**Background**

A firm rents large fibre laser cutters to fabrication shops. The machines cut plate of 13,000 x 3,200 mm, run in shifts, and move to a new hall every few years. It needs the gantry crossbeam with its two end supports, ready for rails, drives and carriage. The maker is a machining and fabrication shop. Its longest mill takes 12 m, and it has no heat-treatment furnace.

**Goals**

- Carry an 80 kg carriage, 600 mm long, over 3,200 mm of travel. The carriage and the whole gantry each move at 2,500 mm/s and 1.5 g.
- Sag at the cutting head, 200 mm in front of the beam: at most 0.15 mm.
- First natural frequency with the carriage at mid-span: at least 30 Hz.
- Carriage rail seats true to each other within 0.2 mm.
- On its bed and with hand tools, the module can be set 4 mm either way across the bed, and each support turned to follow its own rail.

**Constraints**

- Volume: 100 a year.
- Mass: at most 360 kg, without rails and drives.
- Envelope: 5,300 mm across the bed, 1,100 mm along it, 500 mm high. Clear width between supports: at least 3,500 mm.
- Bed: steel, rails 4,040 mm apart, two narrow size 35 guide blocks a side (ISO 12090-1; 70 mm wide, four M8 on 50 x 50 mm).
- Gantry drives: one a side, 3.7 kN each, 130 mm spigot, six M10 in two rows 190 mm apart at 66 mm pitch. Each must slide to set its mesh.
- Carriage: two size 30 rails (M8 at 80 mm), and 4 m of module 2 rack (24 x 24 mm, M6 at 125 mm). Rails and rack weigh 60 kg.
- End buffers: four M10 on 32 x 44 mm, 20 kN peak when a carriage overruns at full speed.
- Surroundings: cutting dust, spatter and oil; 10 K either side of the hall's mean temperature.

**Design reasoning**

## What the motion asks for

The two drives push 7.4 kN, which moves 500 kg at 1.5 g. Carriage, rails and rack take 140 kg of that. At 360 kg the module would leave nothing for motors and chains, so I aim well below.

- Carriage along the beam: 80 x 14.7 = 1.2 kN.
- Beam and its load along the bed: about 374 kg x 14.7 = 5.5 kN, shared by two supports.
- Overrun: ½ x 80 x 2.5² = 250 J. Stopped by a spring in 25 mm, that peaks at 20 kN.

The 5.5 kN bends the beam with less than 4 MPa. Stiffness sizes it, not strength.

## A beam that is stiff for its weight

| Choice | Option | Verdict |
|---|---|---|
| Beam | Welded steel box | Stiffness per weight is nearly the same (210/7.85 against 70/2.7). Long seams pull it out of line, and there is no furnace to relieve it |
| | Extruded aluminium box | Chosen: thick metal only where rails, feet and screws need it. 470 m a year pays for a die |
| Supports | Milled from solid | A block of 983 x 448 x 133 mm weighs 158 kg, for a part of about 45 kg |
| | Sand-cast aluminium | Chosen |
| Joint | Fixed bolts and dowels | Cannot follow the bed's real gauge |
| | Foot with screws and wedges | Chosen |

The section is 368 mm deep and 328 mm high. Its area is about 17,500 mm² and its second moment I about 2.6 x 10⁸ mm⁴. The feet's centres are 4,284 mm apart.

- Bending: 785 N x 4,284³ / (48 x 70,000 x 2.6 x 10⁸) = 0.07 mm.
- Twist: with all 80 kg at the head, 384 mm from the beam's middle, it adds about 0.02 mm.
- Frequency: stiffness 11.1 kN/mm, moving mass 80 + ½ (222 + 60) = 221 kg, so about 36 Hz.

At 250 mm height and the same metal, I falls to about 0.58 of this and the frequency to 27 Hz. That misses the target.

## Where the rails and rack go

With both rails on the front, the overhanging head would pull the upper one off its seat. I put one rail low on the front and one on top. The head's overhang then presses the front rail onto its seat and the top rail against its front shoulder. The rack lies on a ledge in a trough in the top, with its teeth turned away from the cutting side.

The front seat lies 4 mm behind the face. Guide blocks run 6 mm above their rail's seat, so they clear the beam by 2 mm. Both seats have 20 mm of metal, or 2.5 diameters of M8 thread. Three 5 mm webs join front seat, top seat and rear lower corner in a triangle, so rail forces do not have to bend the flat walls.

At full travel the carriage ends at 1,900 mm from the middle. The buffers' inner screws are at 2,002 mm, which leaves 102 mm for buffer body and stroke. Each buffer screw takes 5 kN in shear.

## Supports that ride on the bed

Each saddle is 983 mm long, with its guide blocks 839 mm apart. The block screws are then clear of the beam in plan and can be reached from above. At 1.5 g the beam and its load tip the gantry. With the carriage at one end, 3.2 kN x 242 mm / 839 mm adds about 0.9 kN to a block there.

The blocks lie in a channel. Its inner wall is the datum. On the other side a gib, drawn up a 30° ramp by two M8 screws, presses the block home with about 10 kN. Thick washers spread each block screw's 19 kN over 283 mm² of casting, or 66 MPa.

The drive sits in a pocket outboard of the rail. Its 140 mm opening lets the 130 mm spigot move 5 mm either way to set the mesh, if the drive's own flange has slots for its screws.

## Setting the gauge, then holding it

Under each beam end is a welded foot. Two M16 screws in the saddle's outer lip, 316 mm apart, bear on the end plate. Turned together they shift the beam by up to 7 mm; turned apart they turn the saddle. Only an 80 mm heel meets the saddle's rear shoulder, so the foot is free to turn.

Two wedges in front lock this setting. At 15 N m, four M8 screws pull with 37 kN. With friction of 0.14 that holds the foot down with 19 kN and pushes its heel home with 24 kN. Acceleration asks for about 3.2 kN at one foot with the carriage at that end. The heel's contact is 80 x 6 mm, so it sees 50 MPa when it lies flat; a turned foot presses harder at one end. The casting is sized for a yield of 85 MPa. Turned by 0.3°, the heel stands 0.4 mm off at its other end and can pass that, so it needs a crowned face, which isn't in the model yet.

Eight M10 bolts add 120 kN. Along the beam, one oiled foot holds 0.1 x (19 + 120) = 13.9 kN, against the carriage's 1.2 kN. Both feet hold 27.8 kN against an overrun's 20 kN. When the hall is off its mean temperature, an overrun may still slip the beam against its setting screws, so the setting must be checked afterwards.

## Pieces and how they are made

| Piece | Count | Material | Process and what it asks |
|---|---|---|---|
| Beam body | 1 | Aluminium 6063-T6 | Extruded and straightened; 2 mm of stock on milled faces |
| Foot plate | 2 | Aluminium 6061-T6 | Milled, welded on, then sole and heel cut in line |
| End plate | 2 | Aluminium 5052-H32, 6 mm | Laser-cut, countersunk |
| Saddle, right and left | 1 each | Aluminium A356 | Sand-cast with 2° draft, then milled |
| Wedge | 4 | Steel C45 | Milled, both flanks in one set-up |
| Gib | 4 | Steel C45 | Milled, tapped, zinc plated |

Welding comes before the beam's precise cuts. The beam then stands on its own soles while every seat is milled in one set-up. The end plates stand above the seats and would block the cutter, so they go on last and cold, with epoxy and two M6 screws each.

Bought parts are ISO 4762, 10642 and 4026 screws, and washers.

## Cables and pipes

The rear wall has eight pairs of M8 holes at 600 mm pitch for a cable tray, and one for an earth lead. A 25 mm notch in each saddle's rim lets an oil line pass under the beam.

## Assembly and service

1. Set the saddles on the guide blocks. Tighten gibs to 8 N m, then block screws to 30 N m.
2. Lower the beam between the lips. A nose on each foot leads it towards the shoulder.
3. Set gauge and angle until the gantry runs freely.
4. Fit wedges and foot bolts, and tighten them in turn to 15 and 30 N m.

After a move, steps 3 and 4 are repeated on the bed. The setting screws are reached from the ends. By then the front rail hangs 66 mm above the wedge screws, and the cable tray may cover the foot bolts, so these need an angled key from the side.

## Check against the brief

| Target | Verdict |
|---|---|
| 3,200 mm travel, 80 kg, 1.5 g | Travel and clamping met. Along the bed at 500 kg, with the carriage at one end, that side's drive needs 3.7 + 80 x 14.7 x 1,600 / 4,416 / 1,000 = 4.1 kN against 3.7 kN: 1.5 g is missed there unless the guides take the difference. Question to the buyer: is 1.5 x 3.7 / 4.1 = 1.35 g enough with the carriage at an end, or can the drives be of 4.1 kN? |
| Sag 0.15 mm | Beam alone 0.09 mm; with saddles and guides, to be tested. The bow that steel rails and rack give the aluminium beam in 10 K is still to be calculated |
| 30 Hz | 36 Hz on rigid supports; to be tested |
| Rail seats within 0.2 mm | Toleranced at 0.15 mm; to be measured |
| Setting 4 mm either way | Met: 7 mm with the supports straight. A support turned by 0.3° loses about 2 mm of it, because one end of its lip comes nearer to the beam: 7 - 2 = 5 mm. A beam body 4 mm longer would leave only 3 mm there, so its length needs its own tolerance, +1 mm at most |
| Turning each support | Foot slots allow about 0.3°, but the heel needs its crowned face first; to be tested |
| 360 kg | The pieces add up to about 330 kg; to be weighed. At 330 kg, only 30 kg of the drives' 500 kg remain for motors and chains. Question to the buyer: what do these weigh? Anything more needs stronger drives |
| 5,300 x 1,100 x 500 mm | Met: 4,764 x 983 x 423 mm |
| 3,500 mm clear width | Met: 3,868 mm |
| Bed, drive, rail and rack interfaces | Sizes met; the long hole rows are gauged, see below |
| Buffer seats, 20 kN | Screws met in shear: 5 kN each, against about 22 kN for an M10 of class 8.8. Their pull from tilting must be worked out from the buffer's height. Both feet hold 27.8 kN, but by the sum one slips when the hall is 10 K off: missed there until it is clamped harder (see Heat below) |
| 10 K either side | Not shown: a foot holds 13.9 kN, and heat and carriage bring 12 + 1.2 = 13.2 kN, but both are estimates. It needs more clamping, see below; to be tested |
| Dust, spatter and oil | End plates close the beam's ends, but two 10 mm vents in its floor stay open; rails and drives need the machine's covers. To be tested |
| 100 a year | Processes chosen for it; not costed |

Weak spots:

- **Heat.** Neither end floats, which keeps the gantry stiff. In 10 K the aluminium gains 0.46 mm on the steel bed. I estimate 6 kN on each block, which shortens its life; how far must be worked out from the buyer's yearly running distance. A side's two blocks then push along the beam with 12 kN. Four M10 bolts would hold a foot with only 0.1 x (19 + 60) = 7.9 kN, so each foot has eight, which hold 13.9 kN. That leaves little over the 13.2 kN of heat and carriage, and it hangs on the friction; to be tested. With the hall 10 K off, half an overrun brings one foot to 12 + 10 = 22 kN, so it can still slip, and the gauge must be checked after each overrun. To hold, a foot needs 22 / 0.1 = 220 kN of clamping instead of 139 kN: larger bolts or more torque, settled with the casting's threads before release. The gauge must be set at the hall's mean temperature.
- **Foot welds.** Every start and stop of the gantry loads them, most near the inner corners. They need a fatigue test.
- **Hole rows.** Rail and rack holes have a 0.6 mm position zone, and a gantry mill holds 0.2 mm. But the beam grows by 0.1 mm per kelvin over this length, so every row is gauged.
- **Extrusion.** A section 493 mm across its corners needs one of the largest presses, so there are few suppliers.

design.py (build123d, millimetres) builds the pieces and their assembly, and ends with product, the parts list, where each made piece names the folder of its shop programs. Its other words: bodies: what moves as one, the first standing still; joins: how the copies of a body hold; joints: a tree, each at 0 in the pose drawn; after: joints that move first; holds_by: the pair that keeps a setting, or hand, or load; stops: copies that meet at the end of a range; order: each copy with the way it comes from, and how far; show: about six seconds of the product at work; stands: false if it is held, hung or bolted down; mounted: what a wall, door or bench holds; comes_out: pulls right out; hosted: borne by the machine named in part_of; part_of: the larger machine; carries: the load of its use; yearly: how many are made in a year; spec: the ratings, loads, sizes and flows of such a product; tolerances: datums, sizes and fits that matter, by piece.

FILE: design.py
"""Gantry crossbeam of a 13,000 x 3,200 mm fibre laser cutter, as it goes to the machine's assembly
an extruded box beam on two cast saddles, with the seats for rails, rack, guide blocks and drives.

x runs along the beam, y from its front face to the rear, z up from the saddles' undersides.
"""
import functools
import math

from build123d import *


THREAD_PITCH = {6: 1.0, 8: 1.25, 10: 1.5, 16: 2.0}
MOUTH = 0.5  # chamfer of tapped holes
LEAD_IN = 1
EDGE_BREAK = 0.3  # on cut edges that a hand meets

# Beam body: z from its underside
# With the feet welded on, the portal mill cuts their soles and heels in line
# Standing on them, the beam has all seats and their holes cut in one set-up, parallel within 0.03
# The extrusion is bought straightened and untwisted, each seat within 0.5 over the whole length, and is gauged again after welding
SEAT_STOCK = 2  # on all faces that are milled after welding
RELIEF_WIDTH, RELIEF_DEPTH = 2, 1  # at the foot of each shoulder
BEAM_LENGTH = 4698
BEAM_DEPTH = 368
BEAM_HEIGHT = 328
EDGE_CHAMFER = 4
FRONT_LAND = 40
TROUGH_REAR = 205
TROUGH_DEPTH = 26
TROUGH_CHAMFER = 7
RAIL_WIDTH = 28  # size 30 profile rail, ISO 12090-1: M8 at 80, shoulder lower than 6
RAIL_THREAD = 8
RAIL_PITCH = 80
RAIL_HOLES = 59
HOLE_POSITION = 0.6
FRONT_RAIL_Z = 89
FRONT_SEAT = 4  # behind the front face; a guide block runs 6 above its rail's seat
FRONT_SHOULDER = 3
FRONT_STEP_Z = 115
FRONT_STEP_BEVEL = 2
TOP_RAIL_Y = 253
TOP_GROOVE_REAR = 280
TOP_GROOVE_DEPTH = 4
RACK_LEDGE_WIDTH = 18  # module 2 rack, 24 x 24, M6 at 125; the pinion's tips come to 20 from its back
RACK_LEDGE_DEPTH = 18
RACK_Y = FRONT_LAND + 8
RACK_THREAD = 6
RACK_PITCH = 125
RACK_HOLES = 32  # four 1 m racks
BUMPER_X = 2018
BUMPER_Y = 154
BUMPER_PATTERN = (32, 44)
BUMPER_THREAD = 10
BUMPER_PAD = 16  # metal under them
FITTING_THREAD = 8  # tray brackets, earth lead, covers, oiler
TRAY_Z = (150, 230)  # brackets of the cable chain's tray on the rear wall
TRAY_PITCH = 600
TRAY_BRACKETS = 8
EARTH_X = 2200  # the machine's earth lead, on a bare spot of the rear wall
VENT_D = 10  # in the floor
VENT_X = 1800
WALL = 7
REAR_WALL = 5
SEAT_WALL = 10
WEB = 5
LAND = 20  # metal under the rail screws
SILL_WIDTH, SILL = 60, 14  # the floor's thick edges, which stand on the feet and take the end plates' screws
PAD = 12  # metal under the other screws
PAD_WIDTH = 24
ROOT_RADIUS = 3
WELD_BEVEL, WELD_ANGLE = 6, 60  # under the front and rear wall along each foot, filled by its weld
WEBS = [  # centre lines (y, z) of a triangle between front rail, top rail and rear sill
    ((14, 94), (244, 310)), ((266, 312), (352, 8)), ((14, 79), (350, 6)),
]

# End plate: it stands above the seats, so it goes on cold once they are cut, bedded in epoxy and screwed behind the saddle's lip
END_PLATE = 6
END_PLATE_DROP = 8  # below the beam, to cover the foot
END_PLATE_CORNER = 1  # the lower two
END_SCREW = 6
END_SCREW_LENGTH = 16
END_SCREW_PITCH = 272
END_SCREW_HOLE = 6.6
END_SCREW_HEAD = 13.4  # ISO 10642
END_SCREW_SUNK = 0.3

# Foot plate, welded under the beam: x from its middle, z from its sole
FOOT_LENGTH = 366
FOOT_REAR = 406  # a flange behind the beam, where its bolts can be reached on the machine
FOOT_THICK = 10
FOOT_CORNER = 3
SOLE_RELIEF = (45, 340)  # it stands on a front and a rear strip
SOLE_RELIEF_DEPTH = 2
FOOT_BOLT = 10  # from above into the saddle
FOOT_BOLT_Y = 389
FOOT_BOLT_LENGTH = 35
FOOT_BOLT_PITCH = 44
SLOT = (26, 12)  # for the foot bolts
HEEL_WIDTH = 80  # it alone meets the shoulder, so that the two adjusting screws can turn the saddle parallel to the bed's rail
HEEL_RISE = 2
HEEL_FLANK = 10
NOSE_WIDTH = 22  # it rides down the ramp between the wedges, and leads the lowered beam to its shoulder
NOSE_PLAY = 1
NOSE_RADIUS = 9
BEVEL_END = 26  # each side of the nose
WASHER = (30, 10.5, 2.5)  # ISO 7093

# Saddle, right hand: x from its inner side, z from its underside
SADDLE_X = 1934
SADDLE_WIDTH = 448
SADDLE_FRONT = -167
SADDLE_REAR = 816
SADDLE_CORNER = 8
WING_Z = 60
SEAT_Z = 85
SEAT_REAR = 420  # under the foot's flange
SEAT_RADIUS = 12
FOOT_X = 208
RIM_FRONT = -36
RIM_REAR = -29
RIM_Z = 100
NOTCH = (396, 421)  # way for an oil line under the beam
SHOULDER_Z = 93  # datum behind the foot
LIP_THICK = 20
LIP_Z = 133
LIP_LEAD_IN = 3
ADJUSTER = 16
ADJUSTER_LENGTH = 25
ADJUSTER_Y = (26, BEAM_DEPTH - 26)
ADJUSTER_Z = 114
# The channel's inner flank is the blocks' datum; the outer one is a ramp for their gibs, at the angle of the wedges' cutter
CHANNEL = (51, 147)  # at its ceiling
CHANNEL_DEPTH = 17
BLOCK_WIDTH = 70  # narrow size 35 guide block, ISO 12090-1: four M8 on 50 x 50
BLOCK_PATTERN = 50
BLOCK_INSET = 72
BLOCK_HOLE = 9
BLOCK_BORE = 22
BLOCK_BORE_DEPTH = 18
BLOCK_SCREW = 8  # of blocks and gibs
BLOCK_SCREW_LENGTH = 40
BLOCK_WASHER = (21, 8.4, 4)  # DIN 7349; it presses 66 MPa into the casting at 30 N m
CLAMP_X = 140  # screws of the gib that clamps a block sideways
CLAMP_PITCH = 94
CLAMP_BORE = 15
DRIVE_X, DRIVE_Y = 274, 537
DRIVE_POCKET = (266, 208)
DRIVE_POCKET_DEPTH = 10
DRIVE_POCKET_RADIUS = 12
DRIVE_OPENING = 140  # for a reducer's 130 spigot, with room to set the mesh
DRIVE_THREAD = 10
DRIVE_PATTERN = (190, 66)
OILER = (240, 737)
OILER_D = 30
OILER_SCREW = (22, 17)
COVER_HOLES = [(262, -140), (262, -60), (422, 671), (422, 791)]
BELLOWS_THREAD = 6
BELLOWS_X = (353, 373)
BELLOWS_Z = 21
SIDE_HOLES_Y = (-139, -58, -13)
SIDE_HOLES_Z = 24
TOOLING_D = 6.6  # holes that hold the casting down for its first cut
TOOLING_HOLES = [(110, 115), (310, 115), (110, 255), (310, 255)]
CAST_STOCK = 4
DRAFT = 2
DECK_Z = 62  # underside of the seat
HOLLOW_CORNER = 25
HOLLOW_FILLET = 6
RIB = 15
RIB_X, RIB_Y = 201, 177  # inner and front side of the two ribs that cross under the seat
HOLLOWS = [  # cast into the underside: x0, x1, y0, y1 at the mouth, z of the ceiling
    (175, 254, -143, -26, 44), (270, 424, -143, -26, 44),
    (24, RIB_X, 4, RIB_Y, DECK_Z), (RIB_X + RIB, 424, 4, RIB_Y, DECK_Z),
    (24, RIB_X, RIB_Y + RIB, 408, DECK_Z), (RIB_X + RIB, 424, RIB_Y + RIB, 338, DECK_Z), (RIB_X + RIB, 384, 353, 408, DECK_Z),
    (24, 120, 426, 650, 44), (135, 424, 426, 650, 30),
    (175, 424, 676, 792, 44),
]

# Wedge: x and y from its middle, z from its underside
# One flank bears on the saddle's ramp; the other holds the foot down and pushes it against the shoulder
WEDGE_LENGTH = 150
WEDGE_WIDTH = 30
WEDGE_HEIGHT = 18
WEDGE_DRAW = 2  # room under it to draw down
WEDGE_ANGLE = 30
WEDGE_SCREW = 8
WEDGE_SCREW_LENGTH = 30
WEDGE_SCREW_PITCH = 95
WEDGE_THREAD_DEPTH = 22
WEDGE_HOLE = 10
WEDGE_BORE = 15
WEDGE_BORE_DEPTH = 9

# Gib: x from the guide block's side, y from its middle, z from its underside
# Drawn up the channel's ramp, it presses a block against the datum flank with 10 kN
GIB_LENGTH = 114
GIB_THICK = 10
GIB_LAND = 2  # below its flank
GIB_DRAW = 1.5  # room over it to draw up

# Worked out
BEAM_Z = SEAT_Z + FOOT_THICK
BEAM_END = BEAM_LENGTH / 2 + END_PLATE
FEET_X = (SADDLE_X + FOOT_X, -SADDLE_X - FOOT_X)
LIP_X = SADDLE_WIDTH - LIP_THICK
END_PLAY = SADDLE_X + LIP_X - BEAM_END
TROUGH_Z = BEAM_HEIGHT - TROUGH_DEPTH
RACK_Z = BEAM_HEIGHT - RACK_LEDGE_DEPTH
TOP_SEAT_Z = BEAM_HEIGHT - TOP_GROOVE_DEPTH
TOP_SHOULDER_Y = TOP_RAIL_Y - RAIL_WIDTH / 2
FRONT_SHOULDER_Z = FRONT_RAIL_Z + RAIL_WIDTH / 2
WELD_RISE = WELD_BEVEL * math.tan(math.radians(WELD_ANGLE))
WELD_EDGES = ((FRONT_SEAT, 1), (BEAM_DEPTH, -1))  # y, and the way into the beam
DRIVE_Z = WING_Z - DRIVE_POCKET_DEPTH
WEDGE_Z = SEAT_Z + WEDGE_DRAW
WEDGE_SLOPE = math.tan(math.radians(WEDGE_ANGLE))
WEDGE_Y = RIM_REAR + WEDGE_WIDTH / 2
WEDGE_FLANK = RIM_Z - WEDGE_Z
WEDGE_SOLE = WEDGE_WIDTH - 2 * WEDGE_FLANK * WEDGE_SLOPE
RIM_ROOT = RIM_REAR + (RIM_Z - SEAT_Z) * WEDGE_SLOPE
FOOT_FRONT = WEDGE_Y + WEDGE_SOLE / 2
NOSE_FRONT = RIM_ROOT + NOSE_PLAY
BEVEL_Y = FOOT_FRONT - WEDGE_DRAW * WEDGE_SLOPE  # where the bevel's plane meets the sole's
CHANNEL_MOUTH = CHANNEL[1] + CHANNEL_DEPTH * WEDGE_SLOPE
GIB_X = CHANNEL[0] + BLOCK_WIDTH
GIB_Z = CHANNEL_DEPTH - GIB_DRAW - GIB_THICK
GIB_TOP = CHANNEL[1] + GIB_DRAW * WEDGE_SLOPE - GIB_X
GIB_WIDTH = GIB_TOP + (GIB_THICK - GIB_LAND) * WEDGE_SLOPE
SEAT_OUTLINE = [(0, RIM_FRONT), (0, SEAT_REAR), (NOTCH[0], SEAT_REAR), (NOTCH[0], BEAM_DEPTH),
                (SADDLE_WIDTH, BEAM_DEPTH), (SADDLE_WIDTH, RIM_FRONT)]


def row(count, pitch, middle=0):
    return [middle + (i - (count - 1) / 2) * pitch for i in range(count)]


def at_feet(places, z):
    """The places of a foot's pattern at the right end, then at the left."""
    return [(middle + x, y, z) for middle in FEET_X for x, y in places]


def on_saddles(places, z):
    """The places of a saddle's pattern on the right one, then on the left."""
    return [(side * (SADDLE_X + x), y, z) for side in (1, -1) for x, y in places]


FOOT_BOLTS = [(x, FOOT_BOLT_Y) for x in row(8, FOOT_BOLT_PITCH)]
END_SCREWS_Y = row(2, END_SCREW_PITCH, BEAM_DEPTH / 2)
END_PLATE_HOLES = [(END_PLATE, y, END_PLATE_DROP + SILL / 2) for y in END_SCREWS_Y]
WEDGES_X = row(2, FOOT_LENGTH - WEDGE_LENGTH)
WEDGE_SCREWS = [(x, WEDGE_Y) for middle in WEDGES_X for x in row(2, WEDGE_SCREW_PITCH, middle)]
BLOCKS_Y = (SADDLE_FRONT + BLOCK_INSET, SADDLE_REAR - BLOCK_INSET)
BLOCK_X = CHANNEL[0] + BLOCK_WIDTH / 2
BLOCK_HOLES = [(x, y) for middle in BLOCKS_Y for y in row(2, BLOCK_PATTERN, middle) for x in row(2, BLOCK_PATTERN, BLOCK_X)]
CLAMP_HOLES = [(CLAMP_X, y) for middle in BLOCKS_Y for y in row(2, CLAMP_PITCH, middle)]

DOWN, UP, BACK, FORE, RIGHT, LEFT = (0, 0, -1), (0, 0, 1), (0, 1, 0), (0, -1, 0), (1, 0, 0), (-1, 0, 0)

# Tapped holes: (thread, its length, whether it goes through, way in, mouths)
BEAM_TAPS = [
    (RAIL_THREAD, LAND, True, BACK, [(x, FRONT_SEAT, FRONT_RAIL_Z) for x in row(RAIL_HOLES, RAIL_PITCH)]),
    (RAIL_THREAD, LAND, True, DOWN, [(x, TOP_RAIL_Y, TOP_SEAT_Z) for x in row(RAIL_HOLES, RAIL_PITCH)]),
    (RACK_THREAD, RACK_Z - TROUGH_Z + WALL, True, DOWN, [(x, RACK_Y, RACK_Z) for x in row(RACK_HOLES, RACK_PITCH)]),
    (BUMPER_THREAD, BUMPER_PAD, True, DOWN, [(side * x, y, TROUGH_Z) for side in (1, -1) for x in row(2, BUMPER_PATTERN[0], BUMPER_X)
                                             for y in row(2, BUMPER_PATTERN[1], BUMPER_Y)]),
    (FITTING_THREAD, PAD, True, FORE, [(x, BEAM_DEPTH, z) for x in row(TRAY_BRACKETS, TRAY_PITCH) for z in TRAY_Z]),
    (FITTING_THREAD, PAD, True, FORE, [(EARTH_X, BEAM_DEPTH, TRAY_Z[0])]),
    (END_SCREW, 2 * END_SCREW, False, LEFT, [(BEAM_LENGTH / 2, y, SILL / 2) for y in END_SCREWS_Y]),
    (END_SCREW, 2 * END_SCREW, False, RIGHT, [(-BEAM_LENGTH / 2, y, SILL / 2) for y in END_SCREWS_Y]),
]
SADDLE_TAPS = [
    (FOOT_BOLT, SEAT_Z - DECK_Z, True, DOWN, [(FOOT_X + x, y, SEAT_Z) for x, y in FOOT_BOLTS]),
    (WEDGE_SCREW, WEDGE_THREAD_DEPTH, False, DOWN, [(FOOT_X + x, y, SEAT_Z) for x, y in WEDGE_SCREWS]),
    (DRIVE_THREAD, 2 * DRIVE_THREAD, True, DOWN, [(x, y, DRIVE_Z) for x in row(2, DRIVE_PATTERN[0], DRIVE_X)
                                                  for y in row(3, DRIVE_PATTERN[1], DRIVE_Y)]),
    (FITTING_THREAD, 2 * FITTING_THREAD, True, DOWN, [(OILER[0] + s * OILER_SCREW[0], OILER[1] + s * OILER_SCREW[1], WING_Z) for s in (-1, 1)]),
    (FITTING_THREAD, 2 * FITTING_THREAD, False, DOWN, [(x, y, WING_Z) for x, y in COVER_HOLES]),
    (FITTING_THREAD, 2 * FITTING_THREAD, False, RIGHT, [(0, y, SIDE_HOLES_Z) for y in SIDE_HOLES_Y]),
    (BELLOWS_THREAD, 2 * BELLOWS_THREAD, False, BACK, [(x, SADDLE_FRONT, BELLOWS_Z) for x in BELLOWS_X]),
    (BELLOWS_THREAD, 2 * BELLOWS_THREAD, False, FORE, [(x, SADDLE_REAR, BELLOWS_Z) for x in BELLOWS_X]),
    (ADJUSTER, LIP_THICK, True, LEFT, [(SADDLE_WIDTH, y, ADJUSTER_Z) for y in ADJUSTER_Y]),
]
GIB_TAPS = [(BLOCK_SCREW, GIB_THICK, True, DOWN, [(CLAMP_X - GIB_X, y, GIB_THICK) for y in row(2, CLAMP_PITCH)])]
VENTS = [(x, BEAM_DEPTH / 2, 0) for x in (-VENT_X, VENT_X)]

ON_BASE = (Align.CENTER, Align.CENTER, Align.MIN)
HANGING = (Align.CENTER, Align.CENTER, Align.MAX)


def mouths(points, way):
    """Places for holes that go in along way."""
    return [Plane(point, z_dir=-Vector(way)).location for point in points]


def pad(middle, wall, thick):
    """A thickened strip of a wall with 45 degree flanks, as (along the wall, into the beam)."""
    half, flank = PAD_WIDTH / 2, thick - wall
    return [(middle - half - flank, wall), (middle - half, thick), (middle + half, thick), (middle + half + flank, wall)]


def relief(shoulder, seat, away, down):
    """The groove in a seat along its shoulder, as (across the seat, level); away from the shoulder and down into the seat are 1 or -1."""
    edge, floor = shoulder + away * RELIEF_WIDTH, seat + down * RELIEF_DEPTH
    return [(edge, seat), (edge, floor), (shoulder, floor)]


def beam_section():
    """The finished section as (y, z): a box braced by three webs."""
    rear, roof = BEAM_DEPTH - REAR_WALL, BEAM_HEIGHT - WALL
    under_rail, under_trough = TOP_SEAT_Z - LAND, TROUGH_Z - WALL
    sill_foot = SILL_WIDTH + SILL - WALL
    with BuildSketch() as cells:
        Polygon(
            (FRONT_SEAT + SEAT_WALL, SILL), (SILL_WIDTH, SILL), (sill_foot, WALL),
            (BEAM_DEPTH - sill_foot, WALL), (BEAM_DEPTH - SILL_WIDTH, SILL), (rear, SILL),
            *[(BEAM_DEPTH - t, z) for middle in TRAY_Z for z, t in pad(middle, REAR_WALL, PAD)],
            (rear, roof), (TOP_GROOVE_REAR + roof - under_rail, roof), (TOP_GROOVE_REAR, under_rail),
            (TROUGH_REAR + WALL, under_rail), (TROUGH_REAR, under_trough),
            *[(y, TROUGH_Z - t) for y, t in pad(BUMPER_Y + BUMPER_PATTERN[1] / 2, WALL, BUMPER_PAD)[:1:-1]],
            *[(y, TROUGH_Z - t) for y, t in pad(BUMPER_Y - BUMPER_PATTERN[1] / 2, WALL, BUMPER_PAD)[1::-1]],
            (FRONT_LAND - WALL, under_trough), (FRONT_LAND - WALL, roof), (WALL, roof),
            (WALL, FRONT_STEP_Z + WALL), (FRONT_SEAT + LAND, FRONT_SHOULDER_Z),
            *[(FRONT_SEAT + t, z) for z, t in pad(FRONT_RAIL_Z, SEAT_WALL, LAND)[1::-1]],
            align=None)
        for (y0, z0), (y1, z1) in WEBS:
            with Locations(((y0 + y1) / 2, (z0 + z1) / 2)):
                Rectangle(math.hypot(y1 - y0, z1 - z0), WEB, math.degrees(math.atan2(z1 - z0, y1 - y0)), mode=Mode.SUBTRACT)
        fillet(cells.vertices(), ROOT_RADIUS)
    with BuildSketch() as section:
        Polygon(
            (FRONT_SEAT, 0), (BEAM_DEPTH, 0), (BEAM_DEPTH, BEAM_HEIGHT - EDGE_CHAMFER), (BEAM_DEPTH - EDGE_CHAMFER, BEAM_HEIGHT),
            (TOP_GROOVE_REAR, BEAM_HEIGHT), (TOP_GROOVE_REAR, TOP_SEAT_Z), *relief(TOP_SHOULDER_Y, TOP_SEAT_Z, 1, -1), (TOP_SHOULDER_Y, BEAM_HEIGHT),
            (TROUGH_REAR + EDGE_CHAMFER, BEAM_HEIGHT), (TROUGH_REAR, BEAM_HEIGHT - EDGE_CHAMFER),
            (TROUGH_REAR, TROUGH_Z + TROUGH_CHAMFER), (TROUGH_REAR - TROUGH_CHAMFER, TROUGH_Z),
            (FRONT_LAND + RACK_LEDGE_WIDTH, TROUGH_Z), (FRONT_LAND + RACK_LEDGE_WIDTH, RACK_Z), *relief(FRONT_LAND, RACK_Z, 1, -1),
            (FRONT_LAND, BEAM_HEIGHT), (EDGE_CHAMFER, BEAM_HEIGHT), (0, BEAM_HEIGHT - EDGE_CHAMFER),
            (0, FRONT_STEP_Z), *[(FRONT_SEAT - FRONT_SHOULDER, z) for z in (FRONT_STEP_Z - FRONT_STEP_BEVEL, FRONT_SHOULDER_Z)],
            *[(y, z) for z, y in reversed(relief(FRONT_SHOULDER_Z, FRONT_SEAT, -1, 1))],
            align=None)
        add(cells.sketch, mode=Mode.SUBTRACT)
    return section.sketch


def make_beam_body():
    section = Plane.YZ * beam_section()
    with BuildPart() as beam:
        extrude(section, amount=BEAM_LENGTH / 2, both=True)
        for thread, length, through, way, points in BEAM_TAPS:
            with Locations(mouths(points, way)):
                CounterSinkHole(thread / 2, thread / 2 + MOUTH, length + 1 if through else length, 90)
        with Locations(mouths(VENTS, UP)):
            Hole(VENT_D / 2, WALL + 1)
        # Bevels for the feet's welds
        with BuildSketch(*[Plane.YZ.offset(x) for x in FEET_X]):
            for y, inward in WELD_EDGES:
                Polygon((y, 0), (y + inward * WELD_BEVEL, 0), (y, WELD_RISE), align=None)
        extrude(amount=FOOT_LENGTH / 2, both=True, mode=Mode.SUBTRACT)
    return beam.part


def make_end_plate():
    with BuildPart() as plate:
        with BuildSketch(Plane.YZ):
            Rectangle(BEAM_DEPTH, BEAM_HEIGHT + END_PLATE_DROP, align=Align.MIN)
        extrude(amount=END_PLATE)
        chamfer(plate.edges().filter_by(Axis.X).group_by(Axis.Z)[-1], EDGE_CHAMFER)
        chamfer(plate.edges().filter_by(Axis.X).group_by(Axis.Z)[0], END_PLATE_CORNER)
        chamfer(plate.faces().filter_by(Axis.X).edges(), EDGE_BREAK)
        with Locations(mouths(END_PLATE_HOLES, LEFT)):
            CounterSinkHole(END_SCREW_HOLE / 2, END_SCREW_HEAD / 2 + END_SCREW_SUNK, counter_sink_angle=90)
    return plate.part


def foot_outline(stock=0):
    """The foot's corners, clockwise from its left side, with so much stock on the heel."""
    end, nose, heel, c = FOOT_LENGTH / 2, NOSE_WIDTH / 2, HEEL_WIDTH / 2, FOOT_CORNER
    back = FOOT_REAR - HEEL_RISE
    rear = [(heel - stock * HEEL_FLANK / HEEL_RISE, FOOT_REAR + stock), (heel + HEEL_FLANK, back), (end - c, back), (end, back - c),
            (end, FOOT_FRONT + c)]
    front = [(end - c, FOOT_FRONT), (nose, FOOT_FRONT), (nose, NOSE_FRONT + LEAD_IN), (nose - LEAD_IN, NOSE_FRONT)]
    return [*[(-x, y) for x, y in reversed(rear)], *rear, *front, *[(-x, y) for x, y in reversed(front)]]


def make_foot_plate():
    with BuildPart() as foot:
        with BuildSketch() as plan:
            Polygon(*reversed(foot_outline()), align=None)
            fillet(plan.vertices().sort_by_distance((0, FOOT_FRONT + NOSE_WIDTH, 0))[:2], NOSE_RADIUS)
        extrude(amount=FOOT_THICK)
        chamfer(foot.edges().group_by(Axis.Z)[0], LEAD_IN)
        with Locations((0, sum(SOLE_RELIEF) / 2)):
            Box(FOOT_LENGTH, SOLE_RELIEF[1] - SOLE_RELIEF[0], SOLE_RELIEF_DEPTH, align=ON_BASE, mode=Mode.SUBTRACT)
        # Bevels for the wedges
        with BuildSketch(Plane.XY.offset(FOOT_THICK)):
            with Locations([(side * (BEVEL_END + FOOT_LENGTH / 4), BEVEL_Y) for side in (1, -1)]):
                SlotCenterToCenter(FOOT_LENGTH / 2, 2 * FOOT_THICK * WEDGE_SLOPE)
        extrude(amount=FOOT_THICK - LEAD_IN, dir=DOWN, taper=WEDGE_ANGLE, mode=Mode.SUBTRACT)
        with BuildSketch():
            with Locations(FOOT_BOLTS):
                SlotOverall(*SLOT)
        extrude(amount=FOOT_THICK, mode=Mode.SUBTRACT)
    return foot.part


@functools.cache
def saddle_hollows():
    """The rooms between the ribs of the saddle's underside, with their draft and fillets."""
    rooms = []
    for x0, x1, y0, y1, ceiling in HOLLOWS:
        with BuildPart() as room:
            with BuildSketch(Plane.XY.offset(-CAST_STOCK)):
                with Locations((x0, y0)):
                    RectangleRounded(x1 - x0, y1 - y0, HOLLOW_CORNER, align=Align.MIN)
            extrude(amount=ceiling + CAST_STOCK, taper=DRAFT)
            fillet(room.edges().group_by(Axis.Z)[-1], HOLLOW_FILLET)
        rooms.append(room.part)
    return rooms


@functools.cache
def make_saddle_right():
    hollows = saddle_hollows()
    with BuildPart() as saddle:
        # Wings
        with BuildSketch():
            with Locations((0, SADDLE_FRONT)):
                Rectangle(SADDLE_WIDTH, SADDLE_REAR - SADDLE_FRONT, align=Align.MIN)
        extrude(amount=WING_Z)
        chamfer(saddle.edges().filter_by(Axis.Z), SADDLE_CORNER)
        # Raised seat with its front rim
        with BuildSketch(Plane.XY.offset(WING_Z)) as seat:
            Polygon(*reversed(SEAT_OUTLINE), align=None)
            fillet(seat.vertices().sort_by_distance((NOTCH[0], BEAM_DEPTH, 0))[0], SEAT_RADIUS)
        extrude(amount=SEAT_Z - WING_Z)
        with Locations((0, RIM_FRONT, SEAT_Z)):
            Box(SADDLE_WIDTH, RIM_REAR - RIM_FRONT, RIM_Z - SEAT_Z, align=Align.MIN)
        with Locations((NOTCH[0], RIM_FRONT, SEAT_Z)):
            Box(NOTCH[1] - NOTCH[0], RIM_REAR - RIM_FRONT, RIM_Z - SEAT_Z, align=Align.MIN, mode=Mode.SUBTRACT)
        # Ramp for the wedges, and the shoulder that they push the foot against
        with BuildSketch(Plane.YZ):
            Polygon((RIM_REAR, SEAT_Z), (RIM_ROOT, SEAT_Z), (RIM_REAR, RIM_Z), align=None)
            Polygon((FOOT_REAR, SEAT_Z), (SEAT_REAR, SEAT_Z), (SEAT_REAR, SHOULDER_Z),
                    (FOOT_REAR + LEAD_IN, SHOULDER_Z), (FOOT_REAR, SHOULDER_Z - LEAD_IN), align=None)
        extrude(amount=NOTCH[0])
        # Lip for the adjusting screws
        with Locations((LIP_X, 0, SEAT_Z)):
            Box(LIP_THICK, BEAM_DEPTH, LIP_Z - SEAT_Z, align=Align.MIN)
        chamfer(saddle.edges().group_by(Axis.Z)[-1].sort_by(Axis.X)[0], LIP_LEAD_IN)
        # Underside
        add(hollows, mode=Mode.SUBTRACT)
        with BuildSketch(Plane.XZ):
            Polygon((CHANNEL[0], 0), (CHANNEL_MOUTH, 0), (CHANNEL[1], CHANNEL_DEPTH), (CHANNEL[0], CHANNEL_DEPTH), align=None)
        extrude(amount=SADDLE_REAR, both=True, mode=Mode.SUBTRACT)
        with Locations(TOOLING_HOLES):
            Hole(TOOLING_D / 2)
        # Drive seat
        with BuildSketch(Plane.XY.offset(DRIVE_Z)):
            with Locations((DRIVE_X, DRIVE_Y)):
                RectangleRounded(*DRIVE_POCKET, DRIVE_POCKET_RADIUS)
        extrude(amount=DRIVE_POCKET_DEPTH, mode=Mode.SUBTRACT)
        with Locations((0, 0, WING_Z)):
            with Locations((DRIVE_X, DRIVE_Y)):
                Hole(DRIVE_OPENING / 2)
            with Locations(OILER):
                Hole(OILER_D / 2)
            # Guide blocks and their gibs
            with Locations(BLOCK_HOLES):
                CounterBoreHole(BLOCK_HOLE / 2, BLOCK_BORE / 2, BLOCK_BORE_DEPTH)
            with Locations(CLAMP_HOLES):
                CounterBoreHole(BLOCK_HOLE / 2, CLAMP_BORE / 2, BLOCK_BORE_DEPTH)
        for thread, length, through, way, points in SADDLE_TAPS:
            with Locations(mouths(points, way)):
                CounterSinkHole(thread / 2, thread / 2 + MOUTH, length + 1 if through else length, 90)
    return saddle.part


def make_saddle_left():
    right = make_saddle_right()
    with BuildPart() as saddle:
        mirror(right, about=Plane.YZ)
    return saddle.part


def make_wedge():
    with BuildPart() as wedge:
        with BuildSketch(Plane.YZ):
            Polygon((0, 0), (WEDGE_SOLE / 2, 0), (WEDGE_WIDTH / 2, WEDGE_FLANK), (WEDGE_WIDTH / 2, WEDGE_HEIGHT),
                    (0, WEDGE_HEIGHT), align=None)
            mirror(about=Plane.YZ)
        extrude(amount=WEDGE_LENGTH / 2, both=True)
        with Locations([(x, 0, WEDGE_HEIGHT) for x in row(2, WEDGE_SCREW_PITCH)]):
            CounterBoreHole(WEDGE_HOLE / 2, WEDGE_BORE / 2, WEDGE_BORE_DEPTH)
    return wedge.part


def make_gib():
    with BuildPart() as gib:
        with BuildSketch(Plane.XZ):
            Polygon((0, 0), (GIB_WIDTH, 0), (GIB_WIDTH, GIB_LAND), (GIB_TOP, GIB_THICK), (0, GIB_THICK), align=None)
        extrude(amount=GIB_LENGTH / 2, both=True)
        for thread, _, _, way, points in GIB_TAPS:
            with Locations(mouths(points, way)):
                CounterSinkHole(thread / 2, thread / 2 + MOUTH, counter_sink_angle=90)
    return gib.part


def cap_screw(d, length, head, key):
    """ISO 4762."""
    with BuildPart() as screw:
        Cylinder(head / 2, d, align=ON_BASE)
        Cylinder(d / 2, length, align=HANGING)
        rims = screw.edges().filter_by(GeomType.CIRCLE).sort_by(Axis.Z)
        chamfer([rims[0], rims[-1]], 0.6)
        with BuildSketch(Plane.XY.offset(d)):
            RegularPolygon(key / 2, 6, major_radius=False)
        extrude(amount=-0.55 * d, mode=Mode.SUBTRACT)
    return screw.part


def make_foot_bolt():
    return cap_screw(FOOT_BOLT, FOOT_BOLT_LENGTH, head=16, key=8)


def make_wedge_screw():
    return cap_screw(WEDGE_SCREW, WEDGE_SCREW_LENGTH, head=13, key=6)


def make_block_screw():
    return cap_screw(BLOCK_SCREW, BLOCK_SCREW_LENGTH, head=13, key=6)


def make_gib_screw():
    return make_block_screw()


def make_end_screw(key=4, socket=2.6):
    """ISO 10642."""
    with BuildPart() as screw:
        Cylinder(END_SCREW / 2, END_SCREW_LENGTH, align=HANGING)
        chamfer(screw.edges().sort_by(Axis.Z)[0], 0.6)
        Cone(END_SCREW / 2, END_SCREW_HEAD / 2, (END_SCREW_HEAD - END_SCREW) / 2, align=HANGING)
        with BuildSketch():
            RegularPolygon(key / 2, 6, major_radius=False)
        extrude(amount=-socket, mode=Mode.SUBTRACT)
    return screw.part


def make_adjusting_screw(key=8, socket=9.8):
    """ISO 4026."""
    with BuildPart() as screw:
        Cylinder(ADJUSTER / 2, ADJUSTER_LENGTH, align=HANGING)
        chamfer(screw.edges().sort_by(Axis.Z)[0], 0.6)
        with BuildSketch():
            RegularPolygon(key / 2, 6, major_radius=False)
        extrude(amount=-socket, mode=Mode.SUBTRACT)
    return screw.part


def flat_washer(d, bore, thick):
    with BuildPart() as washer:
        Cylinder(d / 2, thick, align=ON_BASE)
        Hole(bore / 2)
    return washer.part


def make_washer():
    return flat_washer(*WASHER)


def make_block_washer():
    return flat_washer(*BLOCK_WASHER)


FOOT_BOLT_Z = BEAM_Z + WASHER[2]
BLOCK_BORE_Z = WING_Z - BLOCK_BORE_DEPTH
GIBS = on_saddles([(GIB_X, y) for y in BLOCKS_Y], GIB_Z)
END_SCREWS = [(side, (side * (BEAM_END - END_SCREW_SUNK), y, BEAM_Z + SILL / 2)) for side in (1, -1) for y in END_SCREWS_Y]
WEDGE_SCREW_Z = WEDGE_Z + WEDGE_HEIGHT - WEDGE_BORE_DEPTH
WEDGES = at_feet([(x, WEDGE_Y) for x in WEDGES_X], WEDGE_Z)
ADJUSTERS = [(side, (side * (BEAM_END + ADJUSTER_LENGTH), y, ADJUSTER_Z)) for side in (1, -1) for y in ADJUSTER_Y]


def copies(piece, last, first=1):
    return [f"{piece}-{n}" for n in range(first, last + 1)]


if __name__ == "__main__":
    end_plate, foot_plate, wedge, gib = make_end_plate(), make_foot_plate(), make_wedge(), make_gib()
    foot_bolt, washer, end_screw = make_foot_bolt(), make_washer(), make_end_screw()
    wedge_screw, adjusting_screw = make_wedge_screw(), make_adjusting_screw()
    block_screw, block_washer, gib_screw = make_block_screw(), make_block_washer(), make_gib_screw()
    assembly = Compound(children=[
        Location((SADDLE_X, 0, 0)) * make_saddle_right(),  # Saddle right-1
        Location((-SADDLE_X, 0, 0)) * make_saddle_left(),  # Saddle left-1
        Location((0, 0, BEAM_Z)) * make_beam_body(),  # Beam body-1
        Location((BEAM_LENGTH / 2, 0, BEAM_Z - END_PLATE_DROP)) * end_plate,  # End plate-1
        Location((-BEAM_LENGTH / 2, BEAM_DEPTH, BEAM_Z - END_PLATE_DROP), (0, 0, 180)) * end_plate,  # End plate-2
        *[Location(at, (0, 90 * side, 0)) * end_screw for side, at in END_SCREWS],  # End screw
        *[Location((x, 0, SEAT_Z)) * foot_plate for x in FEET_X],  # Foot plate
        *[Location(at) * washer for at in at_feet(FOOT_BOLTS, BEAM_Z)],  # Washer
        *[Location(at) * foot_bolt for at in at_feet(FOOT_BOLTS, FOOT_BOLT_Z)],  # Foot bolt
        *[Location(at) * wedge for at in WEDGES],  # Wedge
        *[Location(at) * wedge_screw for at in at_feet(WEDGE_SCREWS, WEDGE_SCREW_Z)],  # Wedge screw
        *[Location(at, (0, 90 * side, 0)) * adjusting_screw for side, at in ADJUSTERS],  # Adjusting screw
        *[Location(at, (0, 0, 0 if at[0] > 0 else 180)) * gib for at in GIBS],  # Gib
        *[Location(at) * gib_screw for at in on_saddles(CLAMP_HOLES, BLOCK_BORE_Z)],  # Gib screw
        *[Location(at) * block_washer for at in on_saddles(BLOCK_HOLES, BLOCK_BORE_Z)],  # Block washer
        *[Location(at) * block_screw for at in on_saddles(BLOCK_HOLES, BLOCK_BORE_Z + BLOCK_WASHER[2])],  # Block screw
    ])

PAINT = "#dad6d5 paint"
BLACK = "blackened steel"
ADJUSTING = ["right front screw", "right rear screw", "left front screw", "left rear screw"]
WEDGING = [f"wedge {n}" for n in range(1, 5)]
CLAMPING = [f"wedge screw {n}" for n in range(1, 9)]
BOLTING = [f"foot bolt {n}" for n in range(1, 17)]
EASE = -360  # one turn back
WEDGE_GRIP = SEAT_Z - WEDGE_SCREW_Z + WEDGE_SCREW_LENGTH  # of its screws in the saddle
BOLT_GRIP = SEAT_Z - FOOT_BOLT_Z + FOOT_BOLT_LENGTH
# A point on each seat and on its shoulder
RAIL_FACES = [[RAIL_PITCH / 2, y, z] for y, z in ((TOP_RAIL_Y, TOP_SEAT_Z), (TOP_SHOULDER_Y, TOP_SEAT_Z + TOP_GROOVE_DEPTH / 2),
                                                  (FRONT_SEAT, FRONT_RAIL_Z), (FRONT_SEAT - FRONT_SHOULDER / 2, FRONT_SHOULDER_Z))]
RACK_FACES = [[0, RACK_Y, RACK_Z], [0, FRONT_LAND, RACK_Z + RACK_LEDGE_DEPTH / 2]]
SEAT_TAPS = BEAM_TAPS[:3]  # both rails and the rack


def threads(taps, side=1):
    return [{"male": False, "d": d, "pitch": THREAD_PITCH[d], "from": [side * x, y, z],
             "to": [side * (x + way[0] * length), y + way[1] * length, z + way[2] * length]}
            for d, length, _, way, points in taps for x, y, z in points]


def turn(thread, travel):
    return 360 * travel / THREAD_PITCH[thread]


def shifted(shift):
    """The beam moved along its length, with all four adjusting screws bearing on it."""
    return {"beam setting": shift, **{name: turn(ADJUSTER, -side * shift) for name, (side, _) in zip(ADJUSTING, ADJUSTERS)}}


product = {
    "name": "Gantry crossbeam of a fibre laser cutter",
    "part_of": "fibre laser cutting machine",
    "yearly": 100,
    "pieces": {
        "Beam body": {"folder": "beam_body", "material": "aluminium 6063-T6", "finish": PAINT, "threads": threads(BEAM_TAPS)},
        "End plate": {"folder": "end_plate", "material": "aluminium 5052-H32", "finish": PAINT},
        "Foot plate": {"folder": "foot_plate", "material": "aluminium 6061-T6", "finish": "aluminium"},
        "Saddle right": {"folder": "saddle_right", "material": "aluminium A356", "finish": PAINT, "threads": threads(SADDLE_TAPS)},
        "Saddle left": {"folder": "saddle_left", "material": "aluminium A356", "finish": PAINT, "threads": threads(SADDLE_TAPS, -1)},
        "Wedge": {"folder": "wedge", "material": "steel C45", "finish": PAINT},
        "Gib": {"folder": "gib", "material": "steel C45", "finish": "zinc steel", "threads": threads(GIB_TAPS)},
        # All screws take medium thread lock. Foot bolts and block screws 30 N m, wedge screws 15, adjusting screws 10, gib screws 8, end screws 6.
        "Foot bolt": {"bought": f"ISO4762 M{FOOT_BOLT}x{FOOT_BOLT_LENGTH}", "finish": BLACK},
        "Wedge screw": {"bought": f"ISO4762 M{WEDGE_SCREW}x{WEDGE_SCREW_LENGTH}", "finish": BLACK},
        "Block screw": {"bought": f"ISO4762 M{BLOCK_SCREW}x{BLOCK_SCREW_LENGTH}", "finish": BLACK, "hosted": True},  # into the bed's guide blocks
        "Gib screw": {"bought": f"ISO4762 M{BLOCK_SCREW}x{BLOCK_SCREW_LENGTH}", "finish": BLACK},
        "End screw": {"bought": f"ISO10642 M{END_SCREW}x{END_SCREW_LENGTH}", "finish": "zinc steel"},
        "Adjusting screw": {"bought": f"ISO4026 M{ADJUSTER}x{ADJUSTER_LENGTH}", "finish": "zinc steel"},
        "Washer": {"bought": "large or penny washer ISO7093 M10, 30 x 2.5, zinc steel", "material": "mild steel", "finish": "zinc steel", "grams": 12.2},
        "Block washer": {"bought": "thick washer DIN 7349 M8, 21 x 4, 200 HV, blackened steel", "material": "steel", "finish": BLACK, "grams": 9.1},
    },
    # On the machine the whole module runs 13,000 along y, and a carriage 3,200 along x, at 2,500 mm/s and 1.5 g.
    # Both feet are then clamped, at the hall's mean temperature: 10 K off it, a rigid bed would put about 6 kN on blocks rated 49.5 kN.
    "bodies": {
        "saddles": ["Saddle right-1", "Saddle left-1", *copies("Washer", 16), *copies("Gib", 4), *copies("Gib screw", 8),
                    *copies("Block washer", 16), *copies("Block screw", 16)],
        "beam": ["Beam body-1", *copies("End plate", 2), *copies("End screw", 4), *copies("Foot plate", 2)],
        **{name: [copy] for name, copy in zip(ADJUSTING, copies("Adjusting screw", 4))},
        **{name: [copy] for name, copy in zip(WEDGING, copies("Wedge", 4))},
        **{name: [copy] for name, copy in zip(CLAMPING, copies("Wedge screw", 8))},
        **{name: [copy] for name, copy in zip(BOLTING, copies("Foot bolt", 16))},
    },
    "joins": [
        # In a jig that holds both soles in one plane until they are cold: TIG, both bevels filled from the root to a flat face, toe 3 out from the wall
        # Fillets across the floor: 6 along each foot's inner edge, 4 along its outer one
        # The seam runs on round the inner corners, and the outer ones stay open as vents; beads left off
        *[[foot, "Beam body-1", "weld"] for foot in copies("Foot plate", 2)],
        *[[plate, "Beam body-1", "glue"] for plate in copies("End plate", 2)],
    ],
    "joints": [
        {"name": "beam setting", "type": "slide", "on": "saddles", "moves": "beam", "at": [FEET_X[0], FOOT_REAR, SEAT_Z], "axis": RIGHT,
         "range": [-END_PLAY, END_PLAY], "after": {**dict.fromkeys(CLAMPING + BOLTING, EASE), **dict.fromkeys(ADJUSTING, turn(ADJUSTER, -END_PLAY))},
         "holds_by": ["Washer-1", "Foot plate-1"]},
        *[{"name": name, "type": "screw", "on": "saddles", "moves": name, "at": at, "axis": [-side, 0, 0], "pitch": THREAD_PITCH[ADJUSTER],
           "range": [turn(ADJUSTER, -END_PLAY - LIP_THICK), turn(ADJUSTER, END_PLAY)], "comes_out": True,
           "after": {other: value for other, value in shifted(-side * END_PLAY).items() if other != name}}
          for name, (side, at) in zip(ADJUSTING, ADJUSTERS)],
        # A wedge works at 0 only, jammed between ramp and foot; the rest of its range is its way out
        *[{"name": name, "type": "slide", "on": "saddles", "moves": name, "at": at, "axis": UP, "range": [0, WEDGE_GRIP],
           "after": dict.fromkeys(CLAMPING[2 * n - 2:2 * n], turn(WEDGE_SCREW, -WEDGE_GRIP)),
           "comes_out": True, "holds_by": [f"Wedge screw-{2 * n}", f"Wedge-{n}"]}
          for n, (name, at) in enumerate(zip(WEDGING, WEDGES), 1)],
        *[{"name": name, "type": "screw", "on": "saddles", "moves": name, "at": at, "axis": DOWN, "pitch": THREAD_PITCH[WEDGE_SCREW],
           "range": [turn(WEDGE_SCREW, -WEDGE_GRIP), 0], "comes_out": True}
          for name, at in zip(CLAMPING, at_feet(WEDGE_SCREWS, WEDGE_SCREW_Z))],
        *[{"name": name, "type": "screw", "on": "saddles", "moves": name, "at": at, "axis": DOWN, "pitch": THREAD_PITCH[FOOT_BOLT],
           "range": [turn(FOOT_BOLT, -BOLT_GRIP), 0], "comes_out": True}
          for name, at in zip(BOLTING, at_feet(FOOT_BOLTS, FOOT_BOLT_Z))],
    ],
    "stops": [
        {"joint": "beam setting", "at": END_PLAY, "between": ["End plate-1", "Saddle right-1"]},
        {"joint": "beam setting", "at": -END_PLAY, "between": ["End plate-2", "Saddle left-1"]},
        *[{"joint": name, "at": 0, "between": [f"Wedge-{n}", "Saddle right-1" if n < 3 else "Saddle left-1"]} for n, name in enumerate(WEDGING, 1)],
    ],
    "order": [
        {"put": ["Saddle right-1", "Saddle left-1"]},
        {"put": copies("Block washer", 16), "from": UP, "travel": 60},
        {"put": copies("Block screw", 16), "from": UP, "travel": 100},
        {"put": copies("Gib", 4), "from": DOWN, "travel": 30},
        {"put": copies("Gib screw", 8), "from": UP, "travel": 100},  # drawn tight before the block screws
        {"group": "beam", "steps": [
            {"put": ["Beam body-1"]},
            {"put": copies("Foot plate", 2), "from": DOWN, "travel": 60},  # welded; then milled, tapped and painted as one
            {"put": ["End plate-1"], "from": RIGHT, "travel": 100},
            {"put": copies("End screw", 2), "from": RIGHT, "travel": 60},
            {"put": ["End plate-2"], "from": LEFT, "travel": 100},
            {"put": copies("End screw", 4, 3), "from": LEFT, "travel": 60},
        ]},
        {"put": ["@beam"], "from": UP, "travel": 200},  # in slings, onto oiled seats
        {"put": copies("Adjusting screw", 2), "from": RIGHT, "travel": 60},
        {"put": copies("Adjusting screw", 4, 3), "from": LEFT, "travel": 60},
        {"put": copies("Wedge", 4), "path": [[0, 0, 30], [0, -80, 0]]},
        {"put": copies("Wedge screw", 8), "from": UP, "travel": 380},
        {"put": copies("Washer", 16), "from": UP, "travel": 380},
        {"put": copies("Foot bolt", 16), "from": UP, "travel": 380},  # wedges and bolts are tightened in turn, once the gantry runs freely
    ],
    "show": [
        {"move": dict.fromkeys(BOLTING + CLAMPING, EASE), "seconds": 1},
        {"move": shifted(-END_PLAY), "seconds": 0.8},
        {"move": shifted(END_PLAY), "seconds": 1.4},
        {"move": shifted(0), "seconds": 0.8},
        {"move": dict.fromkeys(CLAMPING, 0), "seconds": 1},
        {"move": dict.fromkeys(BOLTING, 0), "seconds": 1},
    ],
    "stands": False,
    "mounted": ["Saddle right-1", "Saddle left-1"],  # on the guide blocks of the machine's bed
    "carries": [
        {"on": ["Beam body-1"], "newtons": 1400},  # carriage with head 80 kg, rails and rack 60 kg
        *[{"on": ["Beam body-1"], "newtons": 5500, "way": way} for way in (FORE, BACK)],  # these and the beam itself at 1.5 g
        {"on": ["Beam body-1"], "newtons": 1200, "way": RIGHT},  # the carriage's pinion at 1.5 g
    ],
    "tolerances": {  # the carriage's screw holes take up where the seats lie; along the beam each keeps its place within 0.03
        "Beam body": {"general": "ISO 2768-cL", "datums": RAIL_FACES[:2],  # rails and rack find their own place along the beam
                      "features": [*[{"at": at, "place": 0.15, "ra": 0.8} for at in RAIL_FACES[2:] + RACK_FACES],
                                   *[{"at": list(Vector(at) + Vector(way) * length / 2), "d": d, "position": HOLE_POSITION}
                                     for d, length, _, way, points in SEAT_TAPS for at in points]]},
    },
    "spec": {
        "grams": 328000,
        "size": [2 * (SADDLE_X + SADDLE_WIDTH), SADDLE_REAR - SADDLE_FRONT, BEAM_Z + BEAM_HEIGHT],
        "loads": [{"on": f"Saddle {hand}-1", "newtons": 3700, "way": BACK, "at": [side * (SADDLE_X + DRIVE_X), DRIVE_Y, DRIVE_Z]}
                  for hand, side in (("right", 1), ("left", -1))],  # each gantry drive, with 500 kg at 1.5 g
        "mates": [["Beam body-1", f"M{RAIL_THREAD}"], *[[f"Saddle {hand}-1", f"holes {BLOCK_PATTERN}"] for hand in ("right", "left")]],
    },
}
